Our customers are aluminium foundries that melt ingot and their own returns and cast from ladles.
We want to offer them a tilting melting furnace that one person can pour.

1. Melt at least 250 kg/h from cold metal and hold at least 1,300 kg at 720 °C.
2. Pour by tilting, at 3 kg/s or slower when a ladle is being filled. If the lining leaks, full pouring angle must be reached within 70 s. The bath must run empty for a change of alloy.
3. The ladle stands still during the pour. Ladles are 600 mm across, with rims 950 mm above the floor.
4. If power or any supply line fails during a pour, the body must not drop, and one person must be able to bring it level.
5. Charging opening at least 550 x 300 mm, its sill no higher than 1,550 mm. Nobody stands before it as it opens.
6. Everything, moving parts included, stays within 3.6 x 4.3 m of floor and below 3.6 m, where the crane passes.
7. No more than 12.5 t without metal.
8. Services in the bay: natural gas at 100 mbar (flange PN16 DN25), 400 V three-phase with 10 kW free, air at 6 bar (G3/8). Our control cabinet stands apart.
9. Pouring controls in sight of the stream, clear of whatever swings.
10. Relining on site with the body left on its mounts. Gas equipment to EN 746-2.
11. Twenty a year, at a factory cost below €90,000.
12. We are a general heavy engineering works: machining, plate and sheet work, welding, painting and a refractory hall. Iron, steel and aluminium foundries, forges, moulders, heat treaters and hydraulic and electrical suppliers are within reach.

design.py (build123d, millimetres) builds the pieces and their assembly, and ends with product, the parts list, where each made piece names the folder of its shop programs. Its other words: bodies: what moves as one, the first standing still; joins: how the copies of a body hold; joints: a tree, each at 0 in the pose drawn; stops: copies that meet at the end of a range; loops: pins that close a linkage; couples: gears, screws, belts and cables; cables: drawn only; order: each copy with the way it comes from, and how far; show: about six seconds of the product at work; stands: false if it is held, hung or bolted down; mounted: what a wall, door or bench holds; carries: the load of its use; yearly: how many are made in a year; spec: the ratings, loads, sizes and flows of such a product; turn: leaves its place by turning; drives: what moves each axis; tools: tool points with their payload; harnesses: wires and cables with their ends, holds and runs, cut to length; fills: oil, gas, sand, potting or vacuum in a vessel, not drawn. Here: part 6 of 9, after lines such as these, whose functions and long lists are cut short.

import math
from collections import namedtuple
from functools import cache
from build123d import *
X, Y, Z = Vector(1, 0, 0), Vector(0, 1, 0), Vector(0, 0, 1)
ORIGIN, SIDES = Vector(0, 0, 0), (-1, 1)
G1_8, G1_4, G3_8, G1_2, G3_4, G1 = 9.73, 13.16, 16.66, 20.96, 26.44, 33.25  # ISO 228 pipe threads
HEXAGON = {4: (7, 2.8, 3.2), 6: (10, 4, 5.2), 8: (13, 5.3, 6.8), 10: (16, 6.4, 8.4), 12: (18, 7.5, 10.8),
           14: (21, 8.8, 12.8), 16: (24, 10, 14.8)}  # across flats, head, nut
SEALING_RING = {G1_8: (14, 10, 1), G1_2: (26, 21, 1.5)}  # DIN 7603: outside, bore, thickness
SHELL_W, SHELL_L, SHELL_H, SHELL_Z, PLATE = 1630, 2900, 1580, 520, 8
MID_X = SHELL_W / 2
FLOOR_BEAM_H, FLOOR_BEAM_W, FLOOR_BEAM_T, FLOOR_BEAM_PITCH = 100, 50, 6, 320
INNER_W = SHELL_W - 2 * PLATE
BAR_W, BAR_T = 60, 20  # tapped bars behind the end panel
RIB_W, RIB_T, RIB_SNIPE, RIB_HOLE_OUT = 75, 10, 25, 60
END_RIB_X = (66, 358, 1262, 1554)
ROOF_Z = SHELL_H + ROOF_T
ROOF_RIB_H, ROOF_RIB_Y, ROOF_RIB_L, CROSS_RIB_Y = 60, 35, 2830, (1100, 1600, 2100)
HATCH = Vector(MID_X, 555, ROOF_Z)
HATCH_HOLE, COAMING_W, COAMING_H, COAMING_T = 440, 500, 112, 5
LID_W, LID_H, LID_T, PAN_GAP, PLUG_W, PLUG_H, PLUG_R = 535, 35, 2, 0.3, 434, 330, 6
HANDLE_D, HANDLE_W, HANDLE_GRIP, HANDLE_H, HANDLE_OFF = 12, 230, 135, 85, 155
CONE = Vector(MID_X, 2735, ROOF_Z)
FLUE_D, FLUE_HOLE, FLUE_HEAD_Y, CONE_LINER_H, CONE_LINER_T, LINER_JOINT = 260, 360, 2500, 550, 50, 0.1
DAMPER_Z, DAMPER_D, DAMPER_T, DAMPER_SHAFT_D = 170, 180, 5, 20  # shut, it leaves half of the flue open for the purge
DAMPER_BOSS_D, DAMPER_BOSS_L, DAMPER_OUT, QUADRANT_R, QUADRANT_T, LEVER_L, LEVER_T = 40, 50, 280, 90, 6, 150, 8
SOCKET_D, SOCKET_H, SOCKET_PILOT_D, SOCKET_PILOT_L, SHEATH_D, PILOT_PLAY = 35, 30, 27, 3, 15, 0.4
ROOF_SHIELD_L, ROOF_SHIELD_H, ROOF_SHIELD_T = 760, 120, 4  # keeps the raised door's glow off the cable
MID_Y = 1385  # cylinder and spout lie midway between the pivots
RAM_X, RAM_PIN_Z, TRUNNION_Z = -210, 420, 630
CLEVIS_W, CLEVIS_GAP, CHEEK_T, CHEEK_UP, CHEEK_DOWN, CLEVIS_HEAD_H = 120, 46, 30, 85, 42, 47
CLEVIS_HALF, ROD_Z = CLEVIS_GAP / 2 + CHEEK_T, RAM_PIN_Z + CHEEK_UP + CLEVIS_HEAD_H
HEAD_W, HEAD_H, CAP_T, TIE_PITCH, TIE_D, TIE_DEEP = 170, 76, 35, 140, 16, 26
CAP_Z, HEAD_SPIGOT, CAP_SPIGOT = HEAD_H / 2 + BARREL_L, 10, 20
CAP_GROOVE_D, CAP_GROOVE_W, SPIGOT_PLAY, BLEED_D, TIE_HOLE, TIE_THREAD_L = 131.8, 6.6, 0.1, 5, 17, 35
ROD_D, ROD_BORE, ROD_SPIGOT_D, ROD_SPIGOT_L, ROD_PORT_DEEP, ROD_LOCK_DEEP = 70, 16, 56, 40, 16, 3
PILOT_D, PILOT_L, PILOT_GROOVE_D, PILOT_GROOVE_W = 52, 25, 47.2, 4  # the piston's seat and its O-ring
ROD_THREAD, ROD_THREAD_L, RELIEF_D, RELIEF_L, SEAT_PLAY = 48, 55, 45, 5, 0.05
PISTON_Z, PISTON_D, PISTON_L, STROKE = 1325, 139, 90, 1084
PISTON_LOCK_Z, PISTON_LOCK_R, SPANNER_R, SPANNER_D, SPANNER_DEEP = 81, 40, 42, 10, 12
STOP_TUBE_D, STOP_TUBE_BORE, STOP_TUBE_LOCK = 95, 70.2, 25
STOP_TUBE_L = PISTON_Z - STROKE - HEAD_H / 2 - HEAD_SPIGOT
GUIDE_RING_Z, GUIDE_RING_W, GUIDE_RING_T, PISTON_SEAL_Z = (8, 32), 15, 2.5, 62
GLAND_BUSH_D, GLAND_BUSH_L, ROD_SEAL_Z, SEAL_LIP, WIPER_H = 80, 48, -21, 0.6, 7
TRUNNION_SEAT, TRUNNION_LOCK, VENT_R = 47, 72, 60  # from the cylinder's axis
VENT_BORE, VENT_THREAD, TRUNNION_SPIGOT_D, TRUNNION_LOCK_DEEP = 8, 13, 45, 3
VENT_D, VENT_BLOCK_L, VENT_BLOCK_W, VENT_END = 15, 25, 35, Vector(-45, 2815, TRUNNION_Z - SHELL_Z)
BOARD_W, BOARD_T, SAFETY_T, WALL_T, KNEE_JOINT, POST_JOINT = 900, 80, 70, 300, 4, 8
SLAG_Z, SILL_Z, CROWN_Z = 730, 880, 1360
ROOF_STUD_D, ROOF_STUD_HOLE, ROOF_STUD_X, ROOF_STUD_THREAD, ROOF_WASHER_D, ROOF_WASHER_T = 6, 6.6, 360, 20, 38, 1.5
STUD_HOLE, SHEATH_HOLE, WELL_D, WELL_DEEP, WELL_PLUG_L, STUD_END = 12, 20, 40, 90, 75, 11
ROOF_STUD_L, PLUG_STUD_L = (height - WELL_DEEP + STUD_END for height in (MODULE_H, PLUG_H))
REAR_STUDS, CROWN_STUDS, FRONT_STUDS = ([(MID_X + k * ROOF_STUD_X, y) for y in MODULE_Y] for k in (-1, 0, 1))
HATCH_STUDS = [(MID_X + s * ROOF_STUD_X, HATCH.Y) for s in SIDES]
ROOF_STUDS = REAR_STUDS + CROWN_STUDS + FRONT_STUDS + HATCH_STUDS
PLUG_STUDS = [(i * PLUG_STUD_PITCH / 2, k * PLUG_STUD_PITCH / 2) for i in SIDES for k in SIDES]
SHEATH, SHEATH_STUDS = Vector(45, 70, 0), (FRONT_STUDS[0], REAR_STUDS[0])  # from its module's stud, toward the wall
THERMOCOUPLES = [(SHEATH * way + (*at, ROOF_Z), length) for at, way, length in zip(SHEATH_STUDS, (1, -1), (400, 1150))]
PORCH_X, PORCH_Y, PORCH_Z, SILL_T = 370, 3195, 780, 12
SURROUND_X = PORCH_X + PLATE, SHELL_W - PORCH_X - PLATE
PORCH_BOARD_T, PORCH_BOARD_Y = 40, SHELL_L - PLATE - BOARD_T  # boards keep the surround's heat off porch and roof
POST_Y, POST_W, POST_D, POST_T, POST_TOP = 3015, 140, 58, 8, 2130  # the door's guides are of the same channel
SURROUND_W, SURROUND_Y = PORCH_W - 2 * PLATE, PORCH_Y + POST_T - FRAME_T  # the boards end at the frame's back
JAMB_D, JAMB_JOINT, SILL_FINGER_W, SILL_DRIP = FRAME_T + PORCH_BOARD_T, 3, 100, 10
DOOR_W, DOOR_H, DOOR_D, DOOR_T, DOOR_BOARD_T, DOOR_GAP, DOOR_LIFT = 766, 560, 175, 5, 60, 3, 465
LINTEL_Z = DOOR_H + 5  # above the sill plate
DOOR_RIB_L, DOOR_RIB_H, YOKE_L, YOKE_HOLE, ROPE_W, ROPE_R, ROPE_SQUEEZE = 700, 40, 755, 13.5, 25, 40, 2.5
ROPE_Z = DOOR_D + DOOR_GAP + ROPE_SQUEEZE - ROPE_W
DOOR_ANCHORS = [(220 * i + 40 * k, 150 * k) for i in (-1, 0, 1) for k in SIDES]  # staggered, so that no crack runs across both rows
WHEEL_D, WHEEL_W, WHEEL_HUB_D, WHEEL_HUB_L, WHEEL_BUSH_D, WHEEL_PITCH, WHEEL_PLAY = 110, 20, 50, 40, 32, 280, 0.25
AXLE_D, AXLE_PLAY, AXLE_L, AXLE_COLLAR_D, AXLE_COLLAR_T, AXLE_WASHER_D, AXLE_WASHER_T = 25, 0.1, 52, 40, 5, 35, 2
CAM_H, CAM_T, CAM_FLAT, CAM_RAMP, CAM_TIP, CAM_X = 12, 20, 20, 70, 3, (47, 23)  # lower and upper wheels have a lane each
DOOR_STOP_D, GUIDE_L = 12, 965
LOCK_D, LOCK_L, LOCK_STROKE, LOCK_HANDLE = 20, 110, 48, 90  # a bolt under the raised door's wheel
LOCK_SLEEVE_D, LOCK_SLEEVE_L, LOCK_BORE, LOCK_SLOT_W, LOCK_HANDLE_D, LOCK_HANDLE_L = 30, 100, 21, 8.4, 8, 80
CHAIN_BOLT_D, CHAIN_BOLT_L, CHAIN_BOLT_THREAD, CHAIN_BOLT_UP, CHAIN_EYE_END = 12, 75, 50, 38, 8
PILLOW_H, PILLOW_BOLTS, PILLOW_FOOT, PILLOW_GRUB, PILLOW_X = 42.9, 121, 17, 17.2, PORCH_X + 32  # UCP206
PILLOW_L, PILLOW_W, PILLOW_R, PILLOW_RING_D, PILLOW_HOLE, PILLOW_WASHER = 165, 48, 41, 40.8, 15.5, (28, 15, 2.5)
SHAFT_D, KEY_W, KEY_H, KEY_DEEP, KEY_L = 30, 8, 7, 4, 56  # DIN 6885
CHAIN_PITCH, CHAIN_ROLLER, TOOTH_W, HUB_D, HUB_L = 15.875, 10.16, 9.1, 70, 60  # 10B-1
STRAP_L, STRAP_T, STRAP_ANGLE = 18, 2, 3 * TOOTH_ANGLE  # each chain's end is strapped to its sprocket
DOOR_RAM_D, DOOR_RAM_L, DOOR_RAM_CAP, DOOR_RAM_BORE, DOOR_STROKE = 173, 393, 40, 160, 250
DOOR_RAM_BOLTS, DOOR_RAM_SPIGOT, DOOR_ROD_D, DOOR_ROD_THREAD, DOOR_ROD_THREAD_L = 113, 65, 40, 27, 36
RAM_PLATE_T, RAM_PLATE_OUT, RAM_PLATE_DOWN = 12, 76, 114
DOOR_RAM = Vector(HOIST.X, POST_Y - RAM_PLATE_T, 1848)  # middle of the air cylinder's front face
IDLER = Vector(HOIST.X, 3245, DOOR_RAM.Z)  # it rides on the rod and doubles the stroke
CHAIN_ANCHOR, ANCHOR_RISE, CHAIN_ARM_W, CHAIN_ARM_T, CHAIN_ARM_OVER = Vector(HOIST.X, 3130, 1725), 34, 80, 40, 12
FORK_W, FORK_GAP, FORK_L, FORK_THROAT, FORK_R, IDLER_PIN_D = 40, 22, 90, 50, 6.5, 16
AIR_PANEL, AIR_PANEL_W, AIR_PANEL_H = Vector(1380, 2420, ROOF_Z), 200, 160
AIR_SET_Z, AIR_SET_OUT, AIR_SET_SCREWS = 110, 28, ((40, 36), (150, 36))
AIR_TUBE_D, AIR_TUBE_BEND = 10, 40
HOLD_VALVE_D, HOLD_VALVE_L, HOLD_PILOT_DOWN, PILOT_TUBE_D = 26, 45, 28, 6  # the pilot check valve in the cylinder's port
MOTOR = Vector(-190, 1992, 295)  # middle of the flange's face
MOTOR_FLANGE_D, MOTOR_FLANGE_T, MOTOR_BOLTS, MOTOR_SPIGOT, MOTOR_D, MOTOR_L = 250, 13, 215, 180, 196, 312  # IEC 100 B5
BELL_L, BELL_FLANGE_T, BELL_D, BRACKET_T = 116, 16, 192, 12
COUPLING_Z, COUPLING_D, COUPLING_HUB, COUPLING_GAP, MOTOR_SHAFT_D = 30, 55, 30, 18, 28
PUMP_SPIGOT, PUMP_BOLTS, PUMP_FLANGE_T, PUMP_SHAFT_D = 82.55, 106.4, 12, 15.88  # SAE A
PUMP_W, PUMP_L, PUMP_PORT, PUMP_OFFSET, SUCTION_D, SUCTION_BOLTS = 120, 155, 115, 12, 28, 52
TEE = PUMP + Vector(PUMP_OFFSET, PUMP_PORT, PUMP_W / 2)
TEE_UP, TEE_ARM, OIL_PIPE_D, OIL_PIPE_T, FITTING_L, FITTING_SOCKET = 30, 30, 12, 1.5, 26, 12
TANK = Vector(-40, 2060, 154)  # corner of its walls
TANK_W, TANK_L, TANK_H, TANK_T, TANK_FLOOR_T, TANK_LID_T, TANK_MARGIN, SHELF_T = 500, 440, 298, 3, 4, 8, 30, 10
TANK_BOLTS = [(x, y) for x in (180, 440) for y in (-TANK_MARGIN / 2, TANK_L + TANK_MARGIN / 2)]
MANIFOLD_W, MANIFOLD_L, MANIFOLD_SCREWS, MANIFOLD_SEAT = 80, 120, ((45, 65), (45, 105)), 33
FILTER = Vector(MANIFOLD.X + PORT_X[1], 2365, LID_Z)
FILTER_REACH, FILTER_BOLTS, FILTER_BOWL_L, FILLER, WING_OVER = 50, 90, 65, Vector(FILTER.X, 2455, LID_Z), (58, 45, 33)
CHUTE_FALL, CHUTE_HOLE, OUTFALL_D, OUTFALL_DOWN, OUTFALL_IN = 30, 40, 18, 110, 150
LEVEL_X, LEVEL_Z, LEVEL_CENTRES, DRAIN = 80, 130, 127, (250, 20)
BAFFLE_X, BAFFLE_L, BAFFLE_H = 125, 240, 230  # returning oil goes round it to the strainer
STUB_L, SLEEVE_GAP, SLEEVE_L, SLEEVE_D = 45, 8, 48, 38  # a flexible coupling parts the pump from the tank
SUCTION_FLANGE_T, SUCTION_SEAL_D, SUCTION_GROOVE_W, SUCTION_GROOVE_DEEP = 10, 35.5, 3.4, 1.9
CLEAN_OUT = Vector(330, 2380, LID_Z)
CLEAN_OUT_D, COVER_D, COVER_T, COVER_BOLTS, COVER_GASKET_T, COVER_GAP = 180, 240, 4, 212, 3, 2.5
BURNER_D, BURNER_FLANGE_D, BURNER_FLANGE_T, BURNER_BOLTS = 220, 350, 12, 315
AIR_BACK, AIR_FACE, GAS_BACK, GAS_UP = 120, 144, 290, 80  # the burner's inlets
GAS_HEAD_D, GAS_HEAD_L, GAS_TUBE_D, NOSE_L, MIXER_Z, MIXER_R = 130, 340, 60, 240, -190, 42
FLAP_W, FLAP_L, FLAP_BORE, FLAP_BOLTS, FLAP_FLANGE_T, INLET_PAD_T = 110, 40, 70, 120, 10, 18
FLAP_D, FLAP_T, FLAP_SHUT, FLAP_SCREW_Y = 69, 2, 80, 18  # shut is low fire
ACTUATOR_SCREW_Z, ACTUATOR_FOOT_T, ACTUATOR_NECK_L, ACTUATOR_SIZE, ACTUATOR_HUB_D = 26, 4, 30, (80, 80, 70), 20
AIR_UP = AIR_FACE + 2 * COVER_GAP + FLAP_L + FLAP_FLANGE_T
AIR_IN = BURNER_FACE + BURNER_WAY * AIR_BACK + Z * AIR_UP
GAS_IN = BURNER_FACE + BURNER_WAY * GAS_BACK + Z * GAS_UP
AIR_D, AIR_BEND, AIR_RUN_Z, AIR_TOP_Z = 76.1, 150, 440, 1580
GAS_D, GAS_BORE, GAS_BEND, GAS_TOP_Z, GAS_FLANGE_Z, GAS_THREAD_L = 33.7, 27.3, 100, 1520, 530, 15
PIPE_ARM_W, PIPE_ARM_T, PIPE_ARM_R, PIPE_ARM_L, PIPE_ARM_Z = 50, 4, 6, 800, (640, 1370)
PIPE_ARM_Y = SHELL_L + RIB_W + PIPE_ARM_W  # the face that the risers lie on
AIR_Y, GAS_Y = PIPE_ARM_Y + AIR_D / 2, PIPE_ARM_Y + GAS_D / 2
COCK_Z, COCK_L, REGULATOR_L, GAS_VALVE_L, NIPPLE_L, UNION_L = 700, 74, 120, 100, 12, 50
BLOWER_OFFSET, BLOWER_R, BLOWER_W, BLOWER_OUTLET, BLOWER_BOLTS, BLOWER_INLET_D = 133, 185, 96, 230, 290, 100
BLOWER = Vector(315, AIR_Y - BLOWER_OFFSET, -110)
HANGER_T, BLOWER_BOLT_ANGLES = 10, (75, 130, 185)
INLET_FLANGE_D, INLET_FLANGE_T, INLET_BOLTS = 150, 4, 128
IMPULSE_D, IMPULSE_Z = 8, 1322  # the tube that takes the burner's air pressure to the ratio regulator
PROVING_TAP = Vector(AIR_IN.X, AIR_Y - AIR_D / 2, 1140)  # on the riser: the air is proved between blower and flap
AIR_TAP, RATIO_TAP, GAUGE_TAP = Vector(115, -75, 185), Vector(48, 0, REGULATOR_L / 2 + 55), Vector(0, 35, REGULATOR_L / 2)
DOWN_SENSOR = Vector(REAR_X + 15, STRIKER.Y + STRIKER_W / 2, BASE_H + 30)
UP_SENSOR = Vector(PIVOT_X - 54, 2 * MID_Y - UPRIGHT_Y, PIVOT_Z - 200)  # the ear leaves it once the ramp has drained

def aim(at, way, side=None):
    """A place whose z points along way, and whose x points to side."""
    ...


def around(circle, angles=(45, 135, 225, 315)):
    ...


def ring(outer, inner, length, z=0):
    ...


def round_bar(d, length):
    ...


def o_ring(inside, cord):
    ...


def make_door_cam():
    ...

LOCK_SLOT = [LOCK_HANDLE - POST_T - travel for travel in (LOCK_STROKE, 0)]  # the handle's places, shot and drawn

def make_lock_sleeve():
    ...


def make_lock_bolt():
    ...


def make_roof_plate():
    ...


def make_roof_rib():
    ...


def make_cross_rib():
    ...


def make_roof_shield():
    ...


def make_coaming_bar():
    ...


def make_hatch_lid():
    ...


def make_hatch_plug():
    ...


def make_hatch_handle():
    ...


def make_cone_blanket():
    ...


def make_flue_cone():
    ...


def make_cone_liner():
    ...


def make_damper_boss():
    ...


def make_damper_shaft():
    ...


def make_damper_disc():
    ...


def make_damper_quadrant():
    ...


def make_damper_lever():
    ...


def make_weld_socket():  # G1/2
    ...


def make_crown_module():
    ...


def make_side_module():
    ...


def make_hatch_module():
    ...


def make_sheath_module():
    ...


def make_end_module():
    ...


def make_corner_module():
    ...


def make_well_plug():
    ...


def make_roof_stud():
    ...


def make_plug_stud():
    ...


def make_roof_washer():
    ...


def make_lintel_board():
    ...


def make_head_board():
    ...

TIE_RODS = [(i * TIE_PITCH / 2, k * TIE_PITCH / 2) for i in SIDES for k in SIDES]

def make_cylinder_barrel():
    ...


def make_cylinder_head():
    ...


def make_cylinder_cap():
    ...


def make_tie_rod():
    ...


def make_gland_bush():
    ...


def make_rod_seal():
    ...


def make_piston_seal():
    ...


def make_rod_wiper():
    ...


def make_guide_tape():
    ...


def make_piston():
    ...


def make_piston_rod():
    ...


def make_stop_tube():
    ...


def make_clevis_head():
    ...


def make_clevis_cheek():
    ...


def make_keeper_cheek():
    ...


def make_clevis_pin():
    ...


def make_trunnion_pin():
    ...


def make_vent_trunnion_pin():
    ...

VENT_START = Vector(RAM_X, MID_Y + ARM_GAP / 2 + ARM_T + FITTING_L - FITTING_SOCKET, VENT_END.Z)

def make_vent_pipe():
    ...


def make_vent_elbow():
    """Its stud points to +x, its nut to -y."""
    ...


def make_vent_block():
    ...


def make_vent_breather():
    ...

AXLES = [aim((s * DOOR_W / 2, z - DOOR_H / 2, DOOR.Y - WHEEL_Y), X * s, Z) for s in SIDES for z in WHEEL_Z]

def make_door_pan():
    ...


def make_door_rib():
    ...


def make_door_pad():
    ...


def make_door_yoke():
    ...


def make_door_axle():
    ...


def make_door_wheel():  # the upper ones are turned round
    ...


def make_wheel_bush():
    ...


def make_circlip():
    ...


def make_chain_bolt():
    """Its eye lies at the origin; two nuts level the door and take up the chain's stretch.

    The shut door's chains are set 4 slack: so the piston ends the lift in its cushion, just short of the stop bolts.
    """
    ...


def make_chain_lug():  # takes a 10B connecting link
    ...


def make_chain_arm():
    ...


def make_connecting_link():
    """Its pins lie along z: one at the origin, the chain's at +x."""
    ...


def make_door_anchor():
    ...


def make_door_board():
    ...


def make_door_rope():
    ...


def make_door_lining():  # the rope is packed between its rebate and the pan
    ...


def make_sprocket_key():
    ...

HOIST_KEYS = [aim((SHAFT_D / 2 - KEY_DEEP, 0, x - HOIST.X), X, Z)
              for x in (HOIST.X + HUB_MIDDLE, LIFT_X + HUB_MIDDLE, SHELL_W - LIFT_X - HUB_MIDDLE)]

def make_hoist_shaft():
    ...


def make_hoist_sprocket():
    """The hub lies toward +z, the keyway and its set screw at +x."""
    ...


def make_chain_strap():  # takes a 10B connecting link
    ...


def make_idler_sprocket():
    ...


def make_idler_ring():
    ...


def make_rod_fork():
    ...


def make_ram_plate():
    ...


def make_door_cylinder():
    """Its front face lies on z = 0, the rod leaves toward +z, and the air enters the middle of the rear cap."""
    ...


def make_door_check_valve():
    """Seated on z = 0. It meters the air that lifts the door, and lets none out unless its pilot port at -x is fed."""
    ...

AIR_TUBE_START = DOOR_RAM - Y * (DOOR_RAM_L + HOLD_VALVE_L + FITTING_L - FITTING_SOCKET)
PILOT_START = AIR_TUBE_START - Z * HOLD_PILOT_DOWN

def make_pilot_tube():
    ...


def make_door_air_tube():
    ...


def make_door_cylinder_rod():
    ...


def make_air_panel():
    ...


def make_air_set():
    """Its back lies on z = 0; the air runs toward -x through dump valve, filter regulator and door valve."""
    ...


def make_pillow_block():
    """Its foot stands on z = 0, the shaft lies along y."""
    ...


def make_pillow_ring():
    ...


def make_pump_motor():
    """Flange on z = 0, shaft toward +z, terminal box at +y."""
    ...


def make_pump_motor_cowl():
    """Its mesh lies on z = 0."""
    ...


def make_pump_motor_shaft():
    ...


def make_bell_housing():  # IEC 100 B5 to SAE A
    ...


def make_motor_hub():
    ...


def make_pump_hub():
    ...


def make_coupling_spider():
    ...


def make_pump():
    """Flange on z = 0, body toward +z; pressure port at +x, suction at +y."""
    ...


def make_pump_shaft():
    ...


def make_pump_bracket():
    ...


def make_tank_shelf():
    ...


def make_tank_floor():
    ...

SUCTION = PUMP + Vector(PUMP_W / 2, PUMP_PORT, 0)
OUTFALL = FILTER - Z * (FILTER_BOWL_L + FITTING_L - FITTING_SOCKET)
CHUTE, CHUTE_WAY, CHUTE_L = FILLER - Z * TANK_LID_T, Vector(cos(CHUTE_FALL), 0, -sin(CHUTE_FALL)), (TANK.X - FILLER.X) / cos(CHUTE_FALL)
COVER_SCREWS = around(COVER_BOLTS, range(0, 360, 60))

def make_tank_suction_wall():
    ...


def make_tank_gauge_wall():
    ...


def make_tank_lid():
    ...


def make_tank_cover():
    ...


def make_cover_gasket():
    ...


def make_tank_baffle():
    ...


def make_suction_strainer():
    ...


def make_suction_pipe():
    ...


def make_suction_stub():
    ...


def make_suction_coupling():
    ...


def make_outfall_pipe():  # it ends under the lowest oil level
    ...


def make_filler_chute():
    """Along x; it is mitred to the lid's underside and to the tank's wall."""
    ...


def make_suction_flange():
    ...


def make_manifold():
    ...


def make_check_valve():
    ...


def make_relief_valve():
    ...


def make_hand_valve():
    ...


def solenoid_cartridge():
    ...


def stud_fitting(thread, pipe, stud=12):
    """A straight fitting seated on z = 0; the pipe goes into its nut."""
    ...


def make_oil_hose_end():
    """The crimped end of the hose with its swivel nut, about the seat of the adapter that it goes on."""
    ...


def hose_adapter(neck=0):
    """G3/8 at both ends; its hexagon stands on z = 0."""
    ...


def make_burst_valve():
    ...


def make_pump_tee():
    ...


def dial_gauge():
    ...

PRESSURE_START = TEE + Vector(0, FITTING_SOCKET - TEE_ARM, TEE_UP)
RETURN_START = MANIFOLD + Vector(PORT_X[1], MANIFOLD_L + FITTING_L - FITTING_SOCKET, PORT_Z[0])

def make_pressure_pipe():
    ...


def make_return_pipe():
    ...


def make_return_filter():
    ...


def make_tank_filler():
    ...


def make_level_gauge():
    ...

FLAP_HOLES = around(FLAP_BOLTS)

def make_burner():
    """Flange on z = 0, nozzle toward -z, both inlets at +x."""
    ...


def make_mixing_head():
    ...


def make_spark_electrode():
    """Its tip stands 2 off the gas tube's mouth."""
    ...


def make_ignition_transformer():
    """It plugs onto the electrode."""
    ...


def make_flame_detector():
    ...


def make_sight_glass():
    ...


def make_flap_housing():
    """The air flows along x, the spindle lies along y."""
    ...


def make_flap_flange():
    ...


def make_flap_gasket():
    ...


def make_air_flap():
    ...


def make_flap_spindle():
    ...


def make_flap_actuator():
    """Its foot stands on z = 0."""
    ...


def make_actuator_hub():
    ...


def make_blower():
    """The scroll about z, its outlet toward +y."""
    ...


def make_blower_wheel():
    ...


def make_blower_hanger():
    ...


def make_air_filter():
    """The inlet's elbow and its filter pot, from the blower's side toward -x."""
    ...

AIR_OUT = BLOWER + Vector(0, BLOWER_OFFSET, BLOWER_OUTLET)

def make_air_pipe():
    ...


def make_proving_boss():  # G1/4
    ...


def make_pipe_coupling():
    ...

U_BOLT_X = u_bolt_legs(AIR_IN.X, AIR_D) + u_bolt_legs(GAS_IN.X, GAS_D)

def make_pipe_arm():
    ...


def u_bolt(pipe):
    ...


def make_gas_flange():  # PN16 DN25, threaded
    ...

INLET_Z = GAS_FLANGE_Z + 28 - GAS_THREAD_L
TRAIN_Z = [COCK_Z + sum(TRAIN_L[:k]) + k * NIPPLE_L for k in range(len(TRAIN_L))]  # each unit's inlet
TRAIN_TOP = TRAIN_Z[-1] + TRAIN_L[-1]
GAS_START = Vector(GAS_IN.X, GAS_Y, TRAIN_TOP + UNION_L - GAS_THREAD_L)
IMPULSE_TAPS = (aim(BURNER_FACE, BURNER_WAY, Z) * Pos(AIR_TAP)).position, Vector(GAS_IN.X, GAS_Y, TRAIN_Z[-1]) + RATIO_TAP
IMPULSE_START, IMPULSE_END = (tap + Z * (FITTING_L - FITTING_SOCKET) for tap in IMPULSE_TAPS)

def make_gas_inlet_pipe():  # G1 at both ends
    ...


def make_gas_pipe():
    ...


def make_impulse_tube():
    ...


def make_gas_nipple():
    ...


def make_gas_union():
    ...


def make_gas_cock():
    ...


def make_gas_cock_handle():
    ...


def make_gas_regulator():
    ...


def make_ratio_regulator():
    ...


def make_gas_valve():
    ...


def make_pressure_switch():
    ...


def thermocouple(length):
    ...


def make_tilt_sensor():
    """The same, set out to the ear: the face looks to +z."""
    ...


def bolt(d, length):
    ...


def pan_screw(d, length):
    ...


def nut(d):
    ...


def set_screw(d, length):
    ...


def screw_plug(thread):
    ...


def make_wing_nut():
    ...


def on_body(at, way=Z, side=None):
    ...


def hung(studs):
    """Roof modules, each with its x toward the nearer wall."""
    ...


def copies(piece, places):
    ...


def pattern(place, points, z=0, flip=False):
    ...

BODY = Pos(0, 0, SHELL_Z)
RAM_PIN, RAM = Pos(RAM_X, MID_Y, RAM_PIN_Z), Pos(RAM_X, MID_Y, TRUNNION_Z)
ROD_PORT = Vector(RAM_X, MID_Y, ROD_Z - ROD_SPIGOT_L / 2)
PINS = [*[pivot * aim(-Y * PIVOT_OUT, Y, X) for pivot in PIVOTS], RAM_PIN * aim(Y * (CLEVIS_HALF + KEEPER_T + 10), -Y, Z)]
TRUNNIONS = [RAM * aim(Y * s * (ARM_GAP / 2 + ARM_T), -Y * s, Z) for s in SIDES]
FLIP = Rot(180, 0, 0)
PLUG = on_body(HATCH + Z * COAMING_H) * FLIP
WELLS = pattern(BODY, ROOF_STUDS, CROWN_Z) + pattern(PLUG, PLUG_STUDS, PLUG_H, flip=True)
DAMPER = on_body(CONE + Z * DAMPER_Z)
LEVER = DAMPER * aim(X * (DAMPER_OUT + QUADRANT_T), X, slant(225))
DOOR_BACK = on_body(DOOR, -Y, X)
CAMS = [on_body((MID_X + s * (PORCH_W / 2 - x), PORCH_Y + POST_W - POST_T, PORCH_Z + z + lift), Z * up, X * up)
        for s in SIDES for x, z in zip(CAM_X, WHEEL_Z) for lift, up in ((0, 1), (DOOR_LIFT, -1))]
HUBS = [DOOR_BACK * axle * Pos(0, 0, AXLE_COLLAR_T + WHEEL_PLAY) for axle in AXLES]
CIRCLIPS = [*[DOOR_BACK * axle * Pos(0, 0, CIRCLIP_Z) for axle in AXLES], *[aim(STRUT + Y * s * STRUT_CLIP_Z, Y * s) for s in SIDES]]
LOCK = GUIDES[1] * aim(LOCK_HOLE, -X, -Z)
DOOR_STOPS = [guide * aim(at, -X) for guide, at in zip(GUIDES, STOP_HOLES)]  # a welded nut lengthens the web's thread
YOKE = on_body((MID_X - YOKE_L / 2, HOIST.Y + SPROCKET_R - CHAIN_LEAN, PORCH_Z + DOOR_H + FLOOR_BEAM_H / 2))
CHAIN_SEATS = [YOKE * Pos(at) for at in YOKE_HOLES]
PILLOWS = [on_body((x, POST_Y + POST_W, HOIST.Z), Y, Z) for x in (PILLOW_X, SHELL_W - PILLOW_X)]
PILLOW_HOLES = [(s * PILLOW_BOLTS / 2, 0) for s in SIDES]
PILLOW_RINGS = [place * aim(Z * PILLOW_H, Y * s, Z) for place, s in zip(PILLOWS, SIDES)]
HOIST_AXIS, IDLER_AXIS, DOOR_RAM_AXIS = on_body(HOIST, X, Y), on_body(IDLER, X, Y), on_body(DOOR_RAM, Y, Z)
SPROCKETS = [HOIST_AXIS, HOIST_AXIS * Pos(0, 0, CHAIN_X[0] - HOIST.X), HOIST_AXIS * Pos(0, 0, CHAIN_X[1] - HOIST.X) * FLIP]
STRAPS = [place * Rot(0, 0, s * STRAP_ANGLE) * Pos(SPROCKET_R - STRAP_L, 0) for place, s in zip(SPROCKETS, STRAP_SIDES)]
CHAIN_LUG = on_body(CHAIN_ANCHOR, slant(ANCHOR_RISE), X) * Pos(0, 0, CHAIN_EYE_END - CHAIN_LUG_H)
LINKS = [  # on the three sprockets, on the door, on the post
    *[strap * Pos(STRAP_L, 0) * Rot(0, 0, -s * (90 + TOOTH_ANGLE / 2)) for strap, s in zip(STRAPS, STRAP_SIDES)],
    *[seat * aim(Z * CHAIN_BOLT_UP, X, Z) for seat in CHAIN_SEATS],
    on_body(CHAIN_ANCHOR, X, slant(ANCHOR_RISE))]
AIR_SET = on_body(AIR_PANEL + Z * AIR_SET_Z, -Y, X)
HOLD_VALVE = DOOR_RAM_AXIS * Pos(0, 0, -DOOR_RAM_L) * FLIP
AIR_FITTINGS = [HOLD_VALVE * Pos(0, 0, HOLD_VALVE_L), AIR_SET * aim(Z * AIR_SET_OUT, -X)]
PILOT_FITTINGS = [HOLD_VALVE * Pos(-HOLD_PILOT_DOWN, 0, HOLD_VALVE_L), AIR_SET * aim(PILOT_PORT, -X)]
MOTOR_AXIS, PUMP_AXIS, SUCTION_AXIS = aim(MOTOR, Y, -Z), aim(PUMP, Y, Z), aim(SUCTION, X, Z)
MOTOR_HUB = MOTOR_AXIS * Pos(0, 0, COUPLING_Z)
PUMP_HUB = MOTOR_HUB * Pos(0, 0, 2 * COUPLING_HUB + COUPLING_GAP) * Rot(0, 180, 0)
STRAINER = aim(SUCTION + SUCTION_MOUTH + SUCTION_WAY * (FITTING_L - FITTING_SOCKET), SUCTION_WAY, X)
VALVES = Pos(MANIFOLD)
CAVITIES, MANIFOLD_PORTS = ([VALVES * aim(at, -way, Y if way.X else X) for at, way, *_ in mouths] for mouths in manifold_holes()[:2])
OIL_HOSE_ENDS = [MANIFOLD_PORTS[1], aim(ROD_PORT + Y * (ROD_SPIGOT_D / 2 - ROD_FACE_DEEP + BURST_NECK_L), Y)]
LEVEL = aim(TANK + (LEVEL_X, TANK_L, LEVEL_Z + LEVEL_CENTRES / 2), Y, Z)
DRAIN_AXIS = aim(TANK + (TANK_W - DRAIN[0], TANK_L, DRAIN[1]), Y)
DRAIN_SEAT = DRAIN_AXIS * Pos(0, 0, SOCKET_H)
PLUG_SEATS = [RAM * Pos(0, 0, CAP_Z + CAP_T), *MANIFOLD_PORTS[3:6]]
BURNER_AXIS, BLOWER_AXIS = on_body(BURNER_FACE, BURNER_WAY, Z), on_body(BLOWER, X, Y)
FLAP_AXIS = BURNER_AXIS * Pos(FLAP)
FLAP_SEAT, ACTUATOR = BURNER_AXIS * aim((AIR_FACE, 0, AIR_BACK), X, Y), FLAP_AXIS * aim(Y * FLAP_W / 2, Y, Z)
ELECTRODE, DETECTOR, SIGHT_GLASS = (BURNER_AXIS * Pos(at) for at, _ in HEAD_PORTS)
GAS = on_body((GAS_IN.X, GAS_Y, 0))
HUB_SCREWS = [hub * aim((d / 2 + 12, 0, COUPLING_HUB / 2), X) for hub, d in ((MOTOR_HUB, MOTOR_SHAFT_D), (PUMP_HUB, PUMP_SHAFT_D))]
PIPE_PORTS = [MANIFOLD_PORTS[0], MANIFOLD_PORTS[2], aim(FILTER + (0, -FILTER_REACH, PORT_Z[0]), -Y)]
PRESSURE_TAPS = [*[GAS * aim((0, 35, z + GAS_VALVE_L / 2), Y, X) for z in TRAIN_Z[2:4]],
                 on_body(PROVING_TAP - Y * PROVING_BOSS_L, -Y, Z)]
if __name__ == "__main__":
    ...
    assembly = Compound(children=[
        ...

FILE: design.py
        on_body((SURROUND_X[0] + PORCH_BOARD_T, SURROUND_Y - PORCH_BOARD_T, PORCH_Z + LINTEL_Z - JAMB_JOINT)) * make_lintel_board(),  # Lintel board-1
        on_body((CONE.X, CONE.Y, SHELL_H - BOARD_T)) * make_head_board(),  # Head board-1
        *copies(make_end_module(), [on_body((PLATE + k * INNER_W / 3, PLATE + BAR_T, CROWN_Z)) for k in range(3)]),  # End module
        *copies(make_corner_module(), [on_body((x, FLUE_HEAD_Y, CROWN_Z)) for x in (PLATE, SURROUND_X[1])]),  # Corner module
        *copies(make_crown_module(), hung(CROWN_STUDS)),  # Crown module
        *copies(make_side_module(), hung(at for at in REAR_STUDS + FRONT_STUDS if at not in SHEATH_STUDS)),  # Side module
        *copies(make_sheath_module(), hung(SHEATH_STUDS)),  # Sheath module
        *copies(make_hatch_module(), hung(HATCH_STUDS)),  # Hatch module
        *copies(make_roof_stud(), pattern(BODY, ROOF_STUDS, SHELL_H - ROOF_STUD_L)),  # Roof stud
        *copies(make_roof_washer(), [place * Pos(0, 0, WELL_DEEP) * FLIP for place in WELLS]),  # Roof washer
        *copies(nut(ROOF_STUD_D), [place * Pos(0, 0, WELL_DEEP - ROOF_WASHER_T) * FLIP for place in WELLS]),  # Lining nut
        *copies(make_well_plug(), WELLS),  # Well plug

        on_body(Z * SHELL_H) * make_roof_plate(),  # Roof plate-1
        *copies(make_roof_rib(), [on_body((x, ROOF_RIB_Y, ROOF_Z)) for x in END_RIB_X[1:3]]),  # Roof rib
        *copies(make_cross_rib(), [on_body((END_RIB_X[1] + RIB_T, y, ROOF_Z)) for y in CROSS_RIB_Y]),  # Cross rib
        on_body((MID_X - ROOF_SHIELD_L / 2, POST_Y + POST_W / 4, ROOF_Z)) * make_roof_shield(),  # Roof shield-1
        *copies(make_coaming_bar(), [on_body(HATCH) * Rot(0, 0, 90 * k) * Pos(-COAMING_W / 2, -COAMING_W / 2) for k in range(4)]),  # Coaming bar
        on_body(HATCH + Z * (COAMING_H + LID_T)) * FLIP * make_hatch_lid(),  # Hatch lid-1
        PLUG * make_hatch_plug(),  # Hatch plug-1
        *copies(make_plug_stud(), pattern(PLUG, PLUG_STUDS, PLUG_STUD_L, flip=True)),  # Plug stud
        *copies(nut(ROOF_STUD_D), pattern(PLUG, PLUG_STUDS, -LID_T, flip=True)),  # Plug nut
        *copies(make_hatch_handle(), [on_body(HATCH + (0, s * HANDLE_OFF, COAMING_H + LID_T)) for s in SIDES]),  # Hatch handle
        on_body(CONE) * make_flue_cone(),  # Flue cone-1
        on_body(CONE) * make_cone_blanket(),  # Cone blanket-1
        on_body(CONE) * make_cone_liner(),  # Cone liner-1
        *copies(make_damper_boss(), [DAMPER * aim(X * s * DAMPER_OUT, -X * s) for s in SIDES]),  # Damper boss
        DAMPER * Pos(DAMPER_OUT, 0) * make_damper_quadrant(),  # Damper quadrant-1
        DAMPER * make_damper_shaft(),  # Damper shaft-1
        DAMPER * aim(Y * DAMPER_SHAFT_D / 2, -Y) * make_damper_disc(),  # Damper disc-1
        LEVER * make_damper_lever(),  # Damper lever-1
        LEVER * Pos(QUADRANT_R, 0, -QUADRANT_T) * FLIP * bolt(10, 30),  # Damper bolt-1
        LEVER * Pos(QUADRANT_R, 0, LEVER_T) * make_wing_nut(),  # Wing nut-1
        *copies(make_weld_socket(), [*[on_body(at) for at, _ in THERMOCOUPLES], DRAIN_AXIS]),  # Weld socket
        on_body(THERMOCOUPLES[0][0] + Z * SOCKET_H) * thermocouple(THERMOCOUPLES[0][1]),  # Chamber thermocouple-1
        on_body(THERMOCOUPLES[1][0] + Z * SOCKET_H) * thermocouple(THERMOCOUPLES[1][1]),  # Bath thermocouple-1

        RAM * make_cylinder_head(),  # Cylinder head-1
        RAM * Pos(0, 0, HEAD_H / 2) * make_cylinder_barrel(),  # Cylinder barrel-1
        RAM * Pos(0, 0, CAP_Z) * make_cylinder_cap(),  # Cylinder cap-1
        RAM * Pos(0, 0, CAP_Z - CAP_SPIGOT / 2) * o_ring(CAP_GROOVE_D, 5),  # Cap O-ring-1
        *copies(make_tie_rod(), pattern(RAM, TIE_RODS, HEAD_H / 2 - TIE_DEEP)),  # Tie rod
        *copies(nut(16), pattern(RAM * Rot(0, 0, 90), TIE_RODS, CAP_Z + CAP_T)),  # Nut M16
        RAM * Pos(0, 0, HEAD_H / 2 + HEAD_SPIGOT - GLAND_BUSH_L) * make_gland_bush(),  # Gland bush-1
        RAM * Pos(0, 0, ROD_SEAL_Z) * make_rod_seal(),  # Rod seal-1
        RAM * Pos(0, 0, -HEAD_H / 2) * make_rod_wiper(),  # Rod wiper-1
        TRUNNIONS[0] * make_trunnion_pin(),  # Trunnion pin-1
        TRUNNIONS[1] * make_vent_trunnion_pin(),  # Vent trunnion pin-1
        *copies(set_screw(8, 16), [RAM * Pos(0, s * TRUNNION_LOCK, TRUNNION_LOCK_DEEP - TRUNNION_SPIGOT_D / 2 - 16) * FLIP for s in SIDES]),  # Trunnion screw
        Pos(RAM_X, MID_Y, ROD_Z) * make_piston_rod(),  # Piston rod-1
        RAM * Pos(0, 0, PISTON_Z) * make_piston(),  # Piston-1
        RAM * Pos(0, 0, PISTON_Z + PILOT_L / 2) * o_ring(PILOT_GROOVE_D, 3),  # Piston O-ring-1
        RAM * aim((0, ROD_THREAD / 2 + 12, PISTON_Z + PISTON_LOCK_Z), Y) * set_screw(8, 12),  # Piston lock screw-1
        RAM * Pos(0, 0, PISTON_Z + PISTON_SEAL_Z) * make_piston_seal(),  # Piston seal-1
        *copies(make_guide_tape(), [RAM * Pos(0, 0, PISTON_Z + z) for z in GUIDE_RING_Z]),  # Guide tape
        RAM * Pos(0, 0, PISTON_Z - STOP_TUBE_L) * make_stop_tube(),  # Stop tube-1
        RAM * aim((ROD_D / 2 + 12, 0, PISTON_Z - STOP_TUBE_LOCK), X) * set_screw(8, 12),  # Set screw-1
        Pos(RAM_X, MID_Y, ROD_Z) * make_clevis_head(),  # Clevis head-1
        RAM_PIN * Pos(0, CHEEK_T / 2 - CLEVIS_HALF) * make_clevis_cheek(),  # Clevis cheek-1
        RAM_PIN * Pos(0, CLEVIS_HALF - CHEEK_T / 2) * make_keeper_cheek(),  # Keeper cheek-1
        PINS[2] * make_clevis_pin(),  # Clevis pin-1
        aim(ROD_PORT - X * (ROD_SPIGOT_D / 2 + 27), -X) * set_screw(10, 30),  # Rod lock screw-1
        OIL_HOSE_ENDS[1] * make_burst_valve(),  # Burst valve-1
        TRUNNIONS[1] * FLIP * stud_fitting(G1_4, VENT_D + 0.1),  # Vent swivel-1
        on_body(VENT_START) * make_vent_pipe(),  # Vent pipe-1
        on_body(VENT_END) * make_vent_elbow(),  # Vent elbow-1
        on_body((0, VENT_END.Y, VENT_END.Z)) * make_vent_block(),  # Vent block-1
        on_body((VENT_BLOCK_L, VENT_END.Y, VENT_END.Z), X) * make_vent_breather(),  # Vent breather-1

        DOOR_BACK * make_door_pan(),  # Door pan-1
        DOOR_BACK * Pos(0, 0, DOOR_T) * make_door_board(),  # Door board-1
        DOOR_BACK * make_door_lining(),  # Door lining-1
        DOOR_BACK * Pos(0, 0, ROPE_Z) * make_door_rope(),  # Door rope-1
        *copies(make_door_anchor(), pattern(DOOR_BACK, DOOR_ANCHORS, DOOR_T)),  # Door anchor
        *copies(make_door_rib(), [DOOR_BACK * Pos(-DOOR_RIB_L / 2, s * DOOR_H / 4 - PLATE / 2, -DOOR_RIB_H) for s in SIDES]),  # Door rib
        YOKE * make_door_yoke(),  # Door yoke-1
        *copies(make_chain_bolt(), [seat * Pos(0, 0, CHAIN_BOLT_UP) for seat in CHAIN_SEATS]),  # Chain bolt
        *copies(nut(CHAIN_BOLT_D), CHAIN_SEATS + [seat * Pos(0, 0, -FLOOR_BEAM_T) * FLIP for seat in CHAIN_SEATS]),  # Chain nut
        CHAIN_LUG * make_chain_lug(),  # Chain lug-1
        CHAIN_LUG * Pos(-CHAIN_ARM_OVER, -CHAIN_ARM_T / 2, -CHAIN_ARM_W) * make_chain_arm(),  # Chain arm-1
        *copies(make_connecting_link(), LINKS),  # Connecting link
        *copies(make_door_axle(), [DOOR_BACK * axle for axle in AXLES]),  # Door axle
        *copies(make_door_pad(), [DOOR_BACK * axle * Pos(-(WHEEL_D + POST_T) / 2 - CAM_H, 0) for axle in AXLES]),  # Door pad
        *copies(make_door_wheel(), [hub * Pos(0, 0, WHEEL_HUB_L) * FLIP if k % 2 else hub for k, hub in enumerate(HUBS)]),  # Door wheel
        *copies(make_wheel_bush(), HUBS),  # Wheel bush
        *copies(ring(AXLE_WASHER_D, AXLE_D, AXLE_WASHER_T), [clip * Pos(0, 0, -AXLE_WASHER_T) for clip in CIRCLIPS]),  # Axle washer
        *copies(make_circlip(), CIRCLIPS),  # Circlip
        *copies(make_door_cam(), CAMS),  # Door cam
        LOCK * Rot(0, 0, 90) * make_lock_sleeve(),  # Lock sleeve-1
        LOCK * Pos(0, 0, -POST_T) * make_lock_bolt(),  # Lock bolt-1
        LOCK * aim((2 - LOCK_D / 2, 0, LOCK_SLOT[1]), X) * round_bar(LOCK_HANDLE_D, LOCK_HANDLE_L),  # Lock handle-1
        *copies(nut(DOOR_STOP_D), DOOR_STOPS),  # Nut M12
        *copies(bolt(DOOR_STOP_D, 45), [seat * Pos(0, 0, HEXAGON[DOOR_STOP_D][2]) for seat in DOOR_STOPS]),  # Door stop bolt
        *copies(make_pillow_block(), PILLOWS),  # Pillow block
        *copies(make_pillow_ring(), PILLOW_RINGS),  # Pillow ring
        *copies(set_screw(6, 6), [place * aim((SHAFT_D / 2 + 6, 0, PILLOW_GRUB), X) for place in PILLOW_RINGS]),  # Grub screw
        *copies(ring(*PILLOW_WASHER), [at for place in PILLOWS for at in pattern(place, PILLOW_HOLES, PILLOW_FOOT)]),  # Washer M14
        *copies(bolt(14, 45), [at for place in PILLOWS for at in pattern(place, PILLOW_HOLES, PILLOW_FOOT + PILLOW_WASHER[2])]),  # Pillow bolt
        *copies(nut(14), [at for place in PILLOWS for at in pattern(place, PILLOW_HOLES, -POST_T, flip=True)]),  # Nut M14
        HOIST_AXIS * make_hoist_shaft(),  # Hoist shaft-1
        *copies(make_hoist_sprocket(), SPROCKETS),  # Hoist sprocket
        *copies(make_sprocket_key(), [HOIST_AXIS * place for place in HOIST_KEYS]),  # Sprocket key
        *copies(set_screw(8, 12), [place * aim((SHAFT_D / 2 + KEY_H - KEY_DEEP + 12, 0, HUB_L / 2), X) for place in SPROCKETS]),  # Set screw
        *copies(make_chain_strap(), [place * Pos(0, 0, s * (TOOTH_W + STRAP_T) / 2) for place in STRAPS for s in SIDES]),  # Chain strap
        *copies(bolt(6, 20), [place * FLIP * Pos(0, 0, TOOTH_W / 2 + STRAP_T) for place in STRAPS]),  # Strap screw
        *copies(nut(6), [place * Pos(0, 0, TOOTH_W / 2 + STRAP_T) for place in STRAPS]),  # Lock nut M6
        *copies(nut(6), pattern(BODY, ROOF_STUDS, ROOF_Z)),  # Nut M6
        on_body(DOOR_RAM) * make_ram_plate(),  # Ram plate-1
        DOOR_RAM_AXIS * make_door_cylinder(),  # Door cylinder-1
        DOOR_RAM_AXIS * make_door_cylinder_rod(),  # Door cylinder rod-1
        DOOR_RAM_AXIS * aim((0, DOOR_RAM_D / 2, -DOOR_RAM_CAP / 2), Y) * make_vent_breather(),  # Vent breather-2
        *copies(bolt(12, 30), pattern(DOOR_RAM_AXIS, around(DOOR_RAM_BOLTS), RAM_PLATE_T)),  # Door cylinder bolt
        on_body(IDLER) * make_rod_fork(),  # Rod fork-1
        IDLER_AXIS * make_idler_sprocket(),  # Idler sprocket-1
        IDLER_AXIS * make_idler_ring(),  # Idler ring-1
        IDLER_AXIS * FLIP * Pos(0, 0, FORK_W / 2) * bolt(IDLER_PIN_D, 60),  # Idler bolt-1
        IDLER_AXIS * Pos(0, 0, FORK_W / 2) * nut(IDLER_PIN_D),  # Lock nut M16-1
        on_body(AIR_PANEL) * make_air_panel(),  # Air panel-1
        AIR_SET * make_air_set(),  # Air set-1
        *copies(bolt(6, 12), pattern(AIR_SET, AIR_SET_SCREWS, 3)),  # Screw M6x12
        *copies(stud_fitting(G3_8, AIR_TUBE_D), AIR_FITTINGS),  # Air fitting
        on_body(AIR_TUBE_START) * make_door_air_tube(),  # Door air tube-1
        HOLD_VALVE * make_door_check_valve(),  # Door check valve-1
        *copies(stud_fitting(G1_8, PILOT_TUBE_D, 8), PILOT_FITTINGS),  # Pilot fitting
        on_body(PILOT_START) * make_pilot_tube(),  # Pilot tube-1

        Pos(MOTOR + Y * BELL_FLANGE_T) * make_pump_bracket(),  # Pump bracket-1
        MOTOR_AXIS * make_pump_motor(),  # Pump motor-1
        MOTOR_AXIS * Pos(0, 0, -MOTOR_L) * make_pump_motor_cowl(),  # Pump motor cowl-1
        MOTOR_AXIS * make_pump_motor_shaft(),  # Pump motor shaft-1
        MOTOR_AXIS * make_bell_housing(),  # Bell housing-1
        MOTOR_HUB * make_motor_hub(),  # Motor hub-1
        MOTOR_HUB * Pos(0, 0, COUPLING_HUB) * make_coupling_spider(),  # Coupling spider-1
        PUMP_HUB * make_pump_hub(),  # Pump hub-1
        *copies(set_screw(8, 12), HUB_SCREWS),  # Set screw
        *copies(bolt(12, 55), pattern(MOTOR_AXIS, around(MOTOR_BOLTS), BELL_FLANGE_T + BRACKET_T)),  # Motor bolt
        *copies(nut(12), pattern(MOTOR_AXIS, around(MOTOR_BOLTS), -MOTOR_FLANGE_T, flip=True)),  # Lock nut M12
        PUMP_AXIS * make_pump(),  # Pump-1
        MOTOR_AXIS * Pos(0, 0, BELL_L) * make_pump_shaft(),  # Pump shaft-1
        *copies(bolt(10, 30), pattern(PUMP_AXIS, around(PUMP_BOLTS, (0, 180)), PUMP_FLANGE_T)),  # Pump bolt
        Pos(TANK - Z * TANK_FLOOR_T) * make_tank_shelf(),  # Tank shelf-1
        Pos(TANK) * make_tank_floor(),  # Tank floor-1
        Pos(TANK) * make_tank_suction_wall(),  # Tank suction wall-1
        aim(TANK + (TANK_W, TANK_L, 0), Z, -X) * make_tank_gauge_wall(),  # Tank gauge wall-1

        Pos(TANK + Z * TANK_H) * make_tank_lid(),  # Tank lid-1
        aim(TANK + (BAFFLE_X, TANK_L - TANK_T, 0), Z, -Y) * make_tank_baffle(),  # Tank baffle-1
        Pos(CLEAN_OUT) * make_cover_gasket(),  # Cover gasket-1
        Pos(CLEAN_OUT + Z * COVER_GAP) * make_tank_cover(),  # Tank cover-1
        *copies(bolt(6, 16), pattern(Pos(CLEAN_OUT), COVER_SCREWS, COVER_GAP + COVER_T)),  # Cover screw
        *copies(bolt(10, 16), pattern(Pos(TANK), TANK_BOLTS)),  # Tank bolt
        Pos(SUCTION) * make_suction_pipe(),  # Suction pipe-1
        SUCTION_AXIS * make_suction_stub(),  # Suction stub-1
        aim(SUCTION + X * (STUB_L + SLEEVE_GAP / 2), X, Y) * make_suction_coupling(),  # Suction coupling-1
        Pos(OUTFALL) * make_outfall_pipe(),  # Outfall pipe-1
        aim(FILTER - Z * FILTER_BOWL_L, -Z) * stud_fitting(G1_2, OUTFALL_D),  # Outfall fitting-1
        aim(CHUTE, -Y, CHUTE_WAY) * make_filler_chute(),  # Filler chute-1
        SUCTION_AXIS * make_suction_flange(),  # Suction flange-1
        SUCTION_AXIS * Pos(0, 0, SUCTION_GROOVE_DEEP / 2) * o_ring(SUCTION_SEAL_D - 2.5, 2.5),  # Suction O-ring-1
        STRAINER * FLIP * stud_fitting(G3_4, SUCTION_D),  # Strainer fitting-1
        STRAINER * make_suction_strainer(),  # Suction strainer-1
        *copies(bolt(8, 25), pattern(SUCTION_AXIS, around(SUCTION_BOLTS, (0, 180)), SUCTION_FLANGE_T)),  # Suction bolt
        LEVEL * make_level_gauge(),  # Level gauge-1
        *copies(nut(10), pattern(LEVEL, around(LEVEL_CENTRES, (0, 180)), -TANK_T, flip=True)),  # Nut M10
        DRAIN_SEAT * ring(*SEALING_RING[G1_2]),  # Drain sealing ring-1
        DRAIN_SEAT * Pos(0, 0, SEALING_RING[G1_2][2]) * screw_plug(G1_2),  # Drain plug-1
        Pos(FILLER) * make_tank_filler(),  # Tank filler-1
        aim(FILTER, Z, -Y) * make_return_filter(),  # Return filter-1
        *copies(bolt(6, 20), pattern(Pos(FILTER), around(FILTER_BOLTS, (0, 180)), 9)),  # Filter screw
        VALVES * make_manifold(),  # Manifold-1
        *copies(bolt(8, 20), pattern(VALVES, MANIFOLD_SCREWS, -TANK_LID_T, flip=True)),  # Manifold screw
        CAVITIES[0] * make_check_valve(),  # Check valve-1
        CAVITIES[1] * make_hand_valve(),  # Hand valve-1
        CAVITIES[2] * make_relief_valve(),  # Relief valve-1
        CAVITIES[3] * solenoid_cartridge(),  # Lowering valve-1
        CAVITIES[4] * solenoid_cartridge(),  # Pouring valve-1
        *copies(ring(*SEALING_RING[G1_8]), PLUG_SEATS),  # Sealing ring
        *copies(screw_plug(G1_8), [seat * Pos(0, 0, SEALING_RING[G1_8][2]) for seat in PLUG_SEATS]),  # Screw plug
        *copies(stud_fitting(G3_8, OIL_PIPE_D), PIPE_PORTS),  # Pipe fitting
        OIL_HOSE_ENDS[0] * hose_adapter(),  # Hose adapter-1
        *copies(make_oil_hose_end(), OIL_HOSE_ENDS),  # Oil hose end
        Pos(TEE) * make_pump_tee(),  # Pump tee-1
        aim(TEE + (0, TEE_ARM, TEE_UP), Y, -X) * dial_gauge(),  # Oil gauge-1
        Pos(PRESSURE_START) * make_pressure_pipe(),  # Pressure pipe-1
        aim(RETURN_START, Y) * make_return_pipe(),  # Return pipe-1

        BURNER_AXIS * make_burner(),  # Burner-1
        BURNER_AXIS * Pos(0, 0, MIXER_Z) * make_mixing_head(),  # Mixing head-1
        ELECTRODE * make_spark_electrode(),  # Spark electrode-1
        ELECTRODE * make_ignition_transformer(),  # Ignition transformer-1
        DETECTOR * make_flame_detector(),  # Flame detector-1
        SIGHT_GLASS * make_sight_glass(),  # Sight glass-1
        *copies(make_flap_gasket(), [FLAP_SEAT * Pos(0, 0, z) for z in (0, COVER_GAP + FLAP_L)]),  # Flap gasket
        FLAP_AXIS * make_flap_housing(),  # Flap housing-1
        FLAP_AXIS * make_flap_spindle(),  # Flap spindle-1
        FLAP_AXIS * make_air_flap(),  # Air flap-1
        *copies(pan_screw(4, 6), [FLAP_AXIS * Pos(0, s * FLAP_SCREW_Y, FLAP_T / 2) for s in SIDES]),  # Flap screw
        ACTUATOR * make_flap_actuator(),  # Flap actuator-1
        ACTUATOR * make_actuator_hub(),  # Actuator hub-1
        *copies(bolt(6, 16), [ACTUATOR * Pos(s * ACTUATOR_SCREW_Z, 0, ACTUATOR_FOOT_T) for s in SIDES]),  # Actuator screw
        FLAP_SEAT * Pos(0, 0, 2 * COVER_GAP + FLAP_L) * make_flap_flange(),  # Flap flange-1
        *copies(bolt(8, 70), pattern(FLAP_SEAT, FLAP_HOLES, AIR_UP - AIR_FACE)),  # Flap bolt
        *copies(bolt(12, 30), pattern(BURNER_AXIS, around(BURNER_BOLTS), BURNER_FLANGE_T)),  # Burner bolt
        on_body(BLOWER + X * BLOWER_W / 2) * make_blower_hanger(),  # Blower hanger-1
        BLOWER_AXIS * make_blower(),  # Blower-1
        BLOWER_AXIS * make_blower_wheel(),  # Blower wheel-1
        *copies(bolt(10, 25), pattern(BLOWER_AXIS, around(BLOWER_BOLTS, BLOWER_BOLT_ANGLES), BLOWER_W / 2 + HANGER_T)),  # Blower bolt
        on_body(BLOWER - X * BLOWER_W / 2) * make_air_filter(),  # Air filter-1
        *copies(bolt(6, 10), pattern(BLOWER_AXIS, around(INLET_BOLTS), -BLOWER_W / 2 - INLET_FLANGE_T, flip=True)),  # Inlet screw
        on_body(AIR_OUT) * make_air_pipe(),  # Air pipe-1
        on_body(PROVING_TAP, -Y) * make_proving_boss(),  # Proving boss-1
        on_body(AIR_OUT) * make_pipe_coupling(),  # Pipe coupling-1
        *copies(make_pipe_arm(), [on_body((SHELL_W - PORCH_X, PIPE_ARM_Y - PIPE_ARM_W / 2, z)) for z in PIPE_ARM_Z]),  # Pipe arm
        *copies(u_bolt(AIR_D), [on_body((AIR_IN.X, AIR_Y, z)) for z in PIPE_ARM_Z]),  # Air U-bolt
        *copies(u_bolt(GAS_D), [GAS * Pos(0, 0, z) for z in PIPE_ARM_Z]),  # Gas U-bolt
        *copies(nut(8), [on_body((x, PIPE_ARM_Y - PIPE_ARM_W, z), -Y) for x in U_BOLT_X for z in PIPE_ARM_Z]),  # Nut M8
        GAS * Pos(0, 0, GAS_FLANGE_Z) * make_gas_flange(),  # Gas flange-1
        GAS * Pos(0, 0, INLET_Z) * make_gas_inlet_pipe(),  # Gas inlet pipe-1
        GAS * Pos(0, 0, COCK_Z) * make_gas_cock(),  # Gas cock-1
        GAS * Pos(0, 0, COCK_Z + COCK_L / 2) * make_gas_cock_handle(),  # Gas cock handle-1
        GAS * Pos(0, 0, TRAIN_Z[1]) * make_gas_regulator(),  # Gas regulator-1
        GAS * aim(GAUGE_TAP + Z * TRAIN_Z[1], Y, X) * dial_gauge(),  # Gas gauge-1
        *copies(make_gas_valve(), [GAS * Pos(0, 0, z) for z in TRAIN_Z[2:4]]),  # Gas valve
        GAS * Pos(0, 0, TRAIN_Z[4]) * make_ratio_regulator(),  # Ratio regulator-1
        *copies(make_gas_nipple(), [GAS * Pos(0, 0, z - NIPPLE_L) for z in TRAIN_Z[1:]]),  # Gas nipple
        *copies(make_gas_union(), [GAS * Pos(0, 0, TRAIN_TOP), on_body(GAS_IN)]),  # Gas union
        on_body(GAS_START) * make_gas_pipe(),  # Gas pipe-1
        *copies(stud_fitting(G1_4, IMPULSE_D), map(on_body, IMPULSE_TAPS)),  # Impulse fitting
        on_body(IMPULSE_START) * make_impulse_tube(),  # Impulse tube-1
        *copies(make_pressure_switch(), PRESSURE_TAPS),  # Pressure switch

        *copies(make_tilt_sensor(), [aim(DOWN_SENSOR, -X), aim(UP_SENSOR, Y)]),  # Tilt sensor
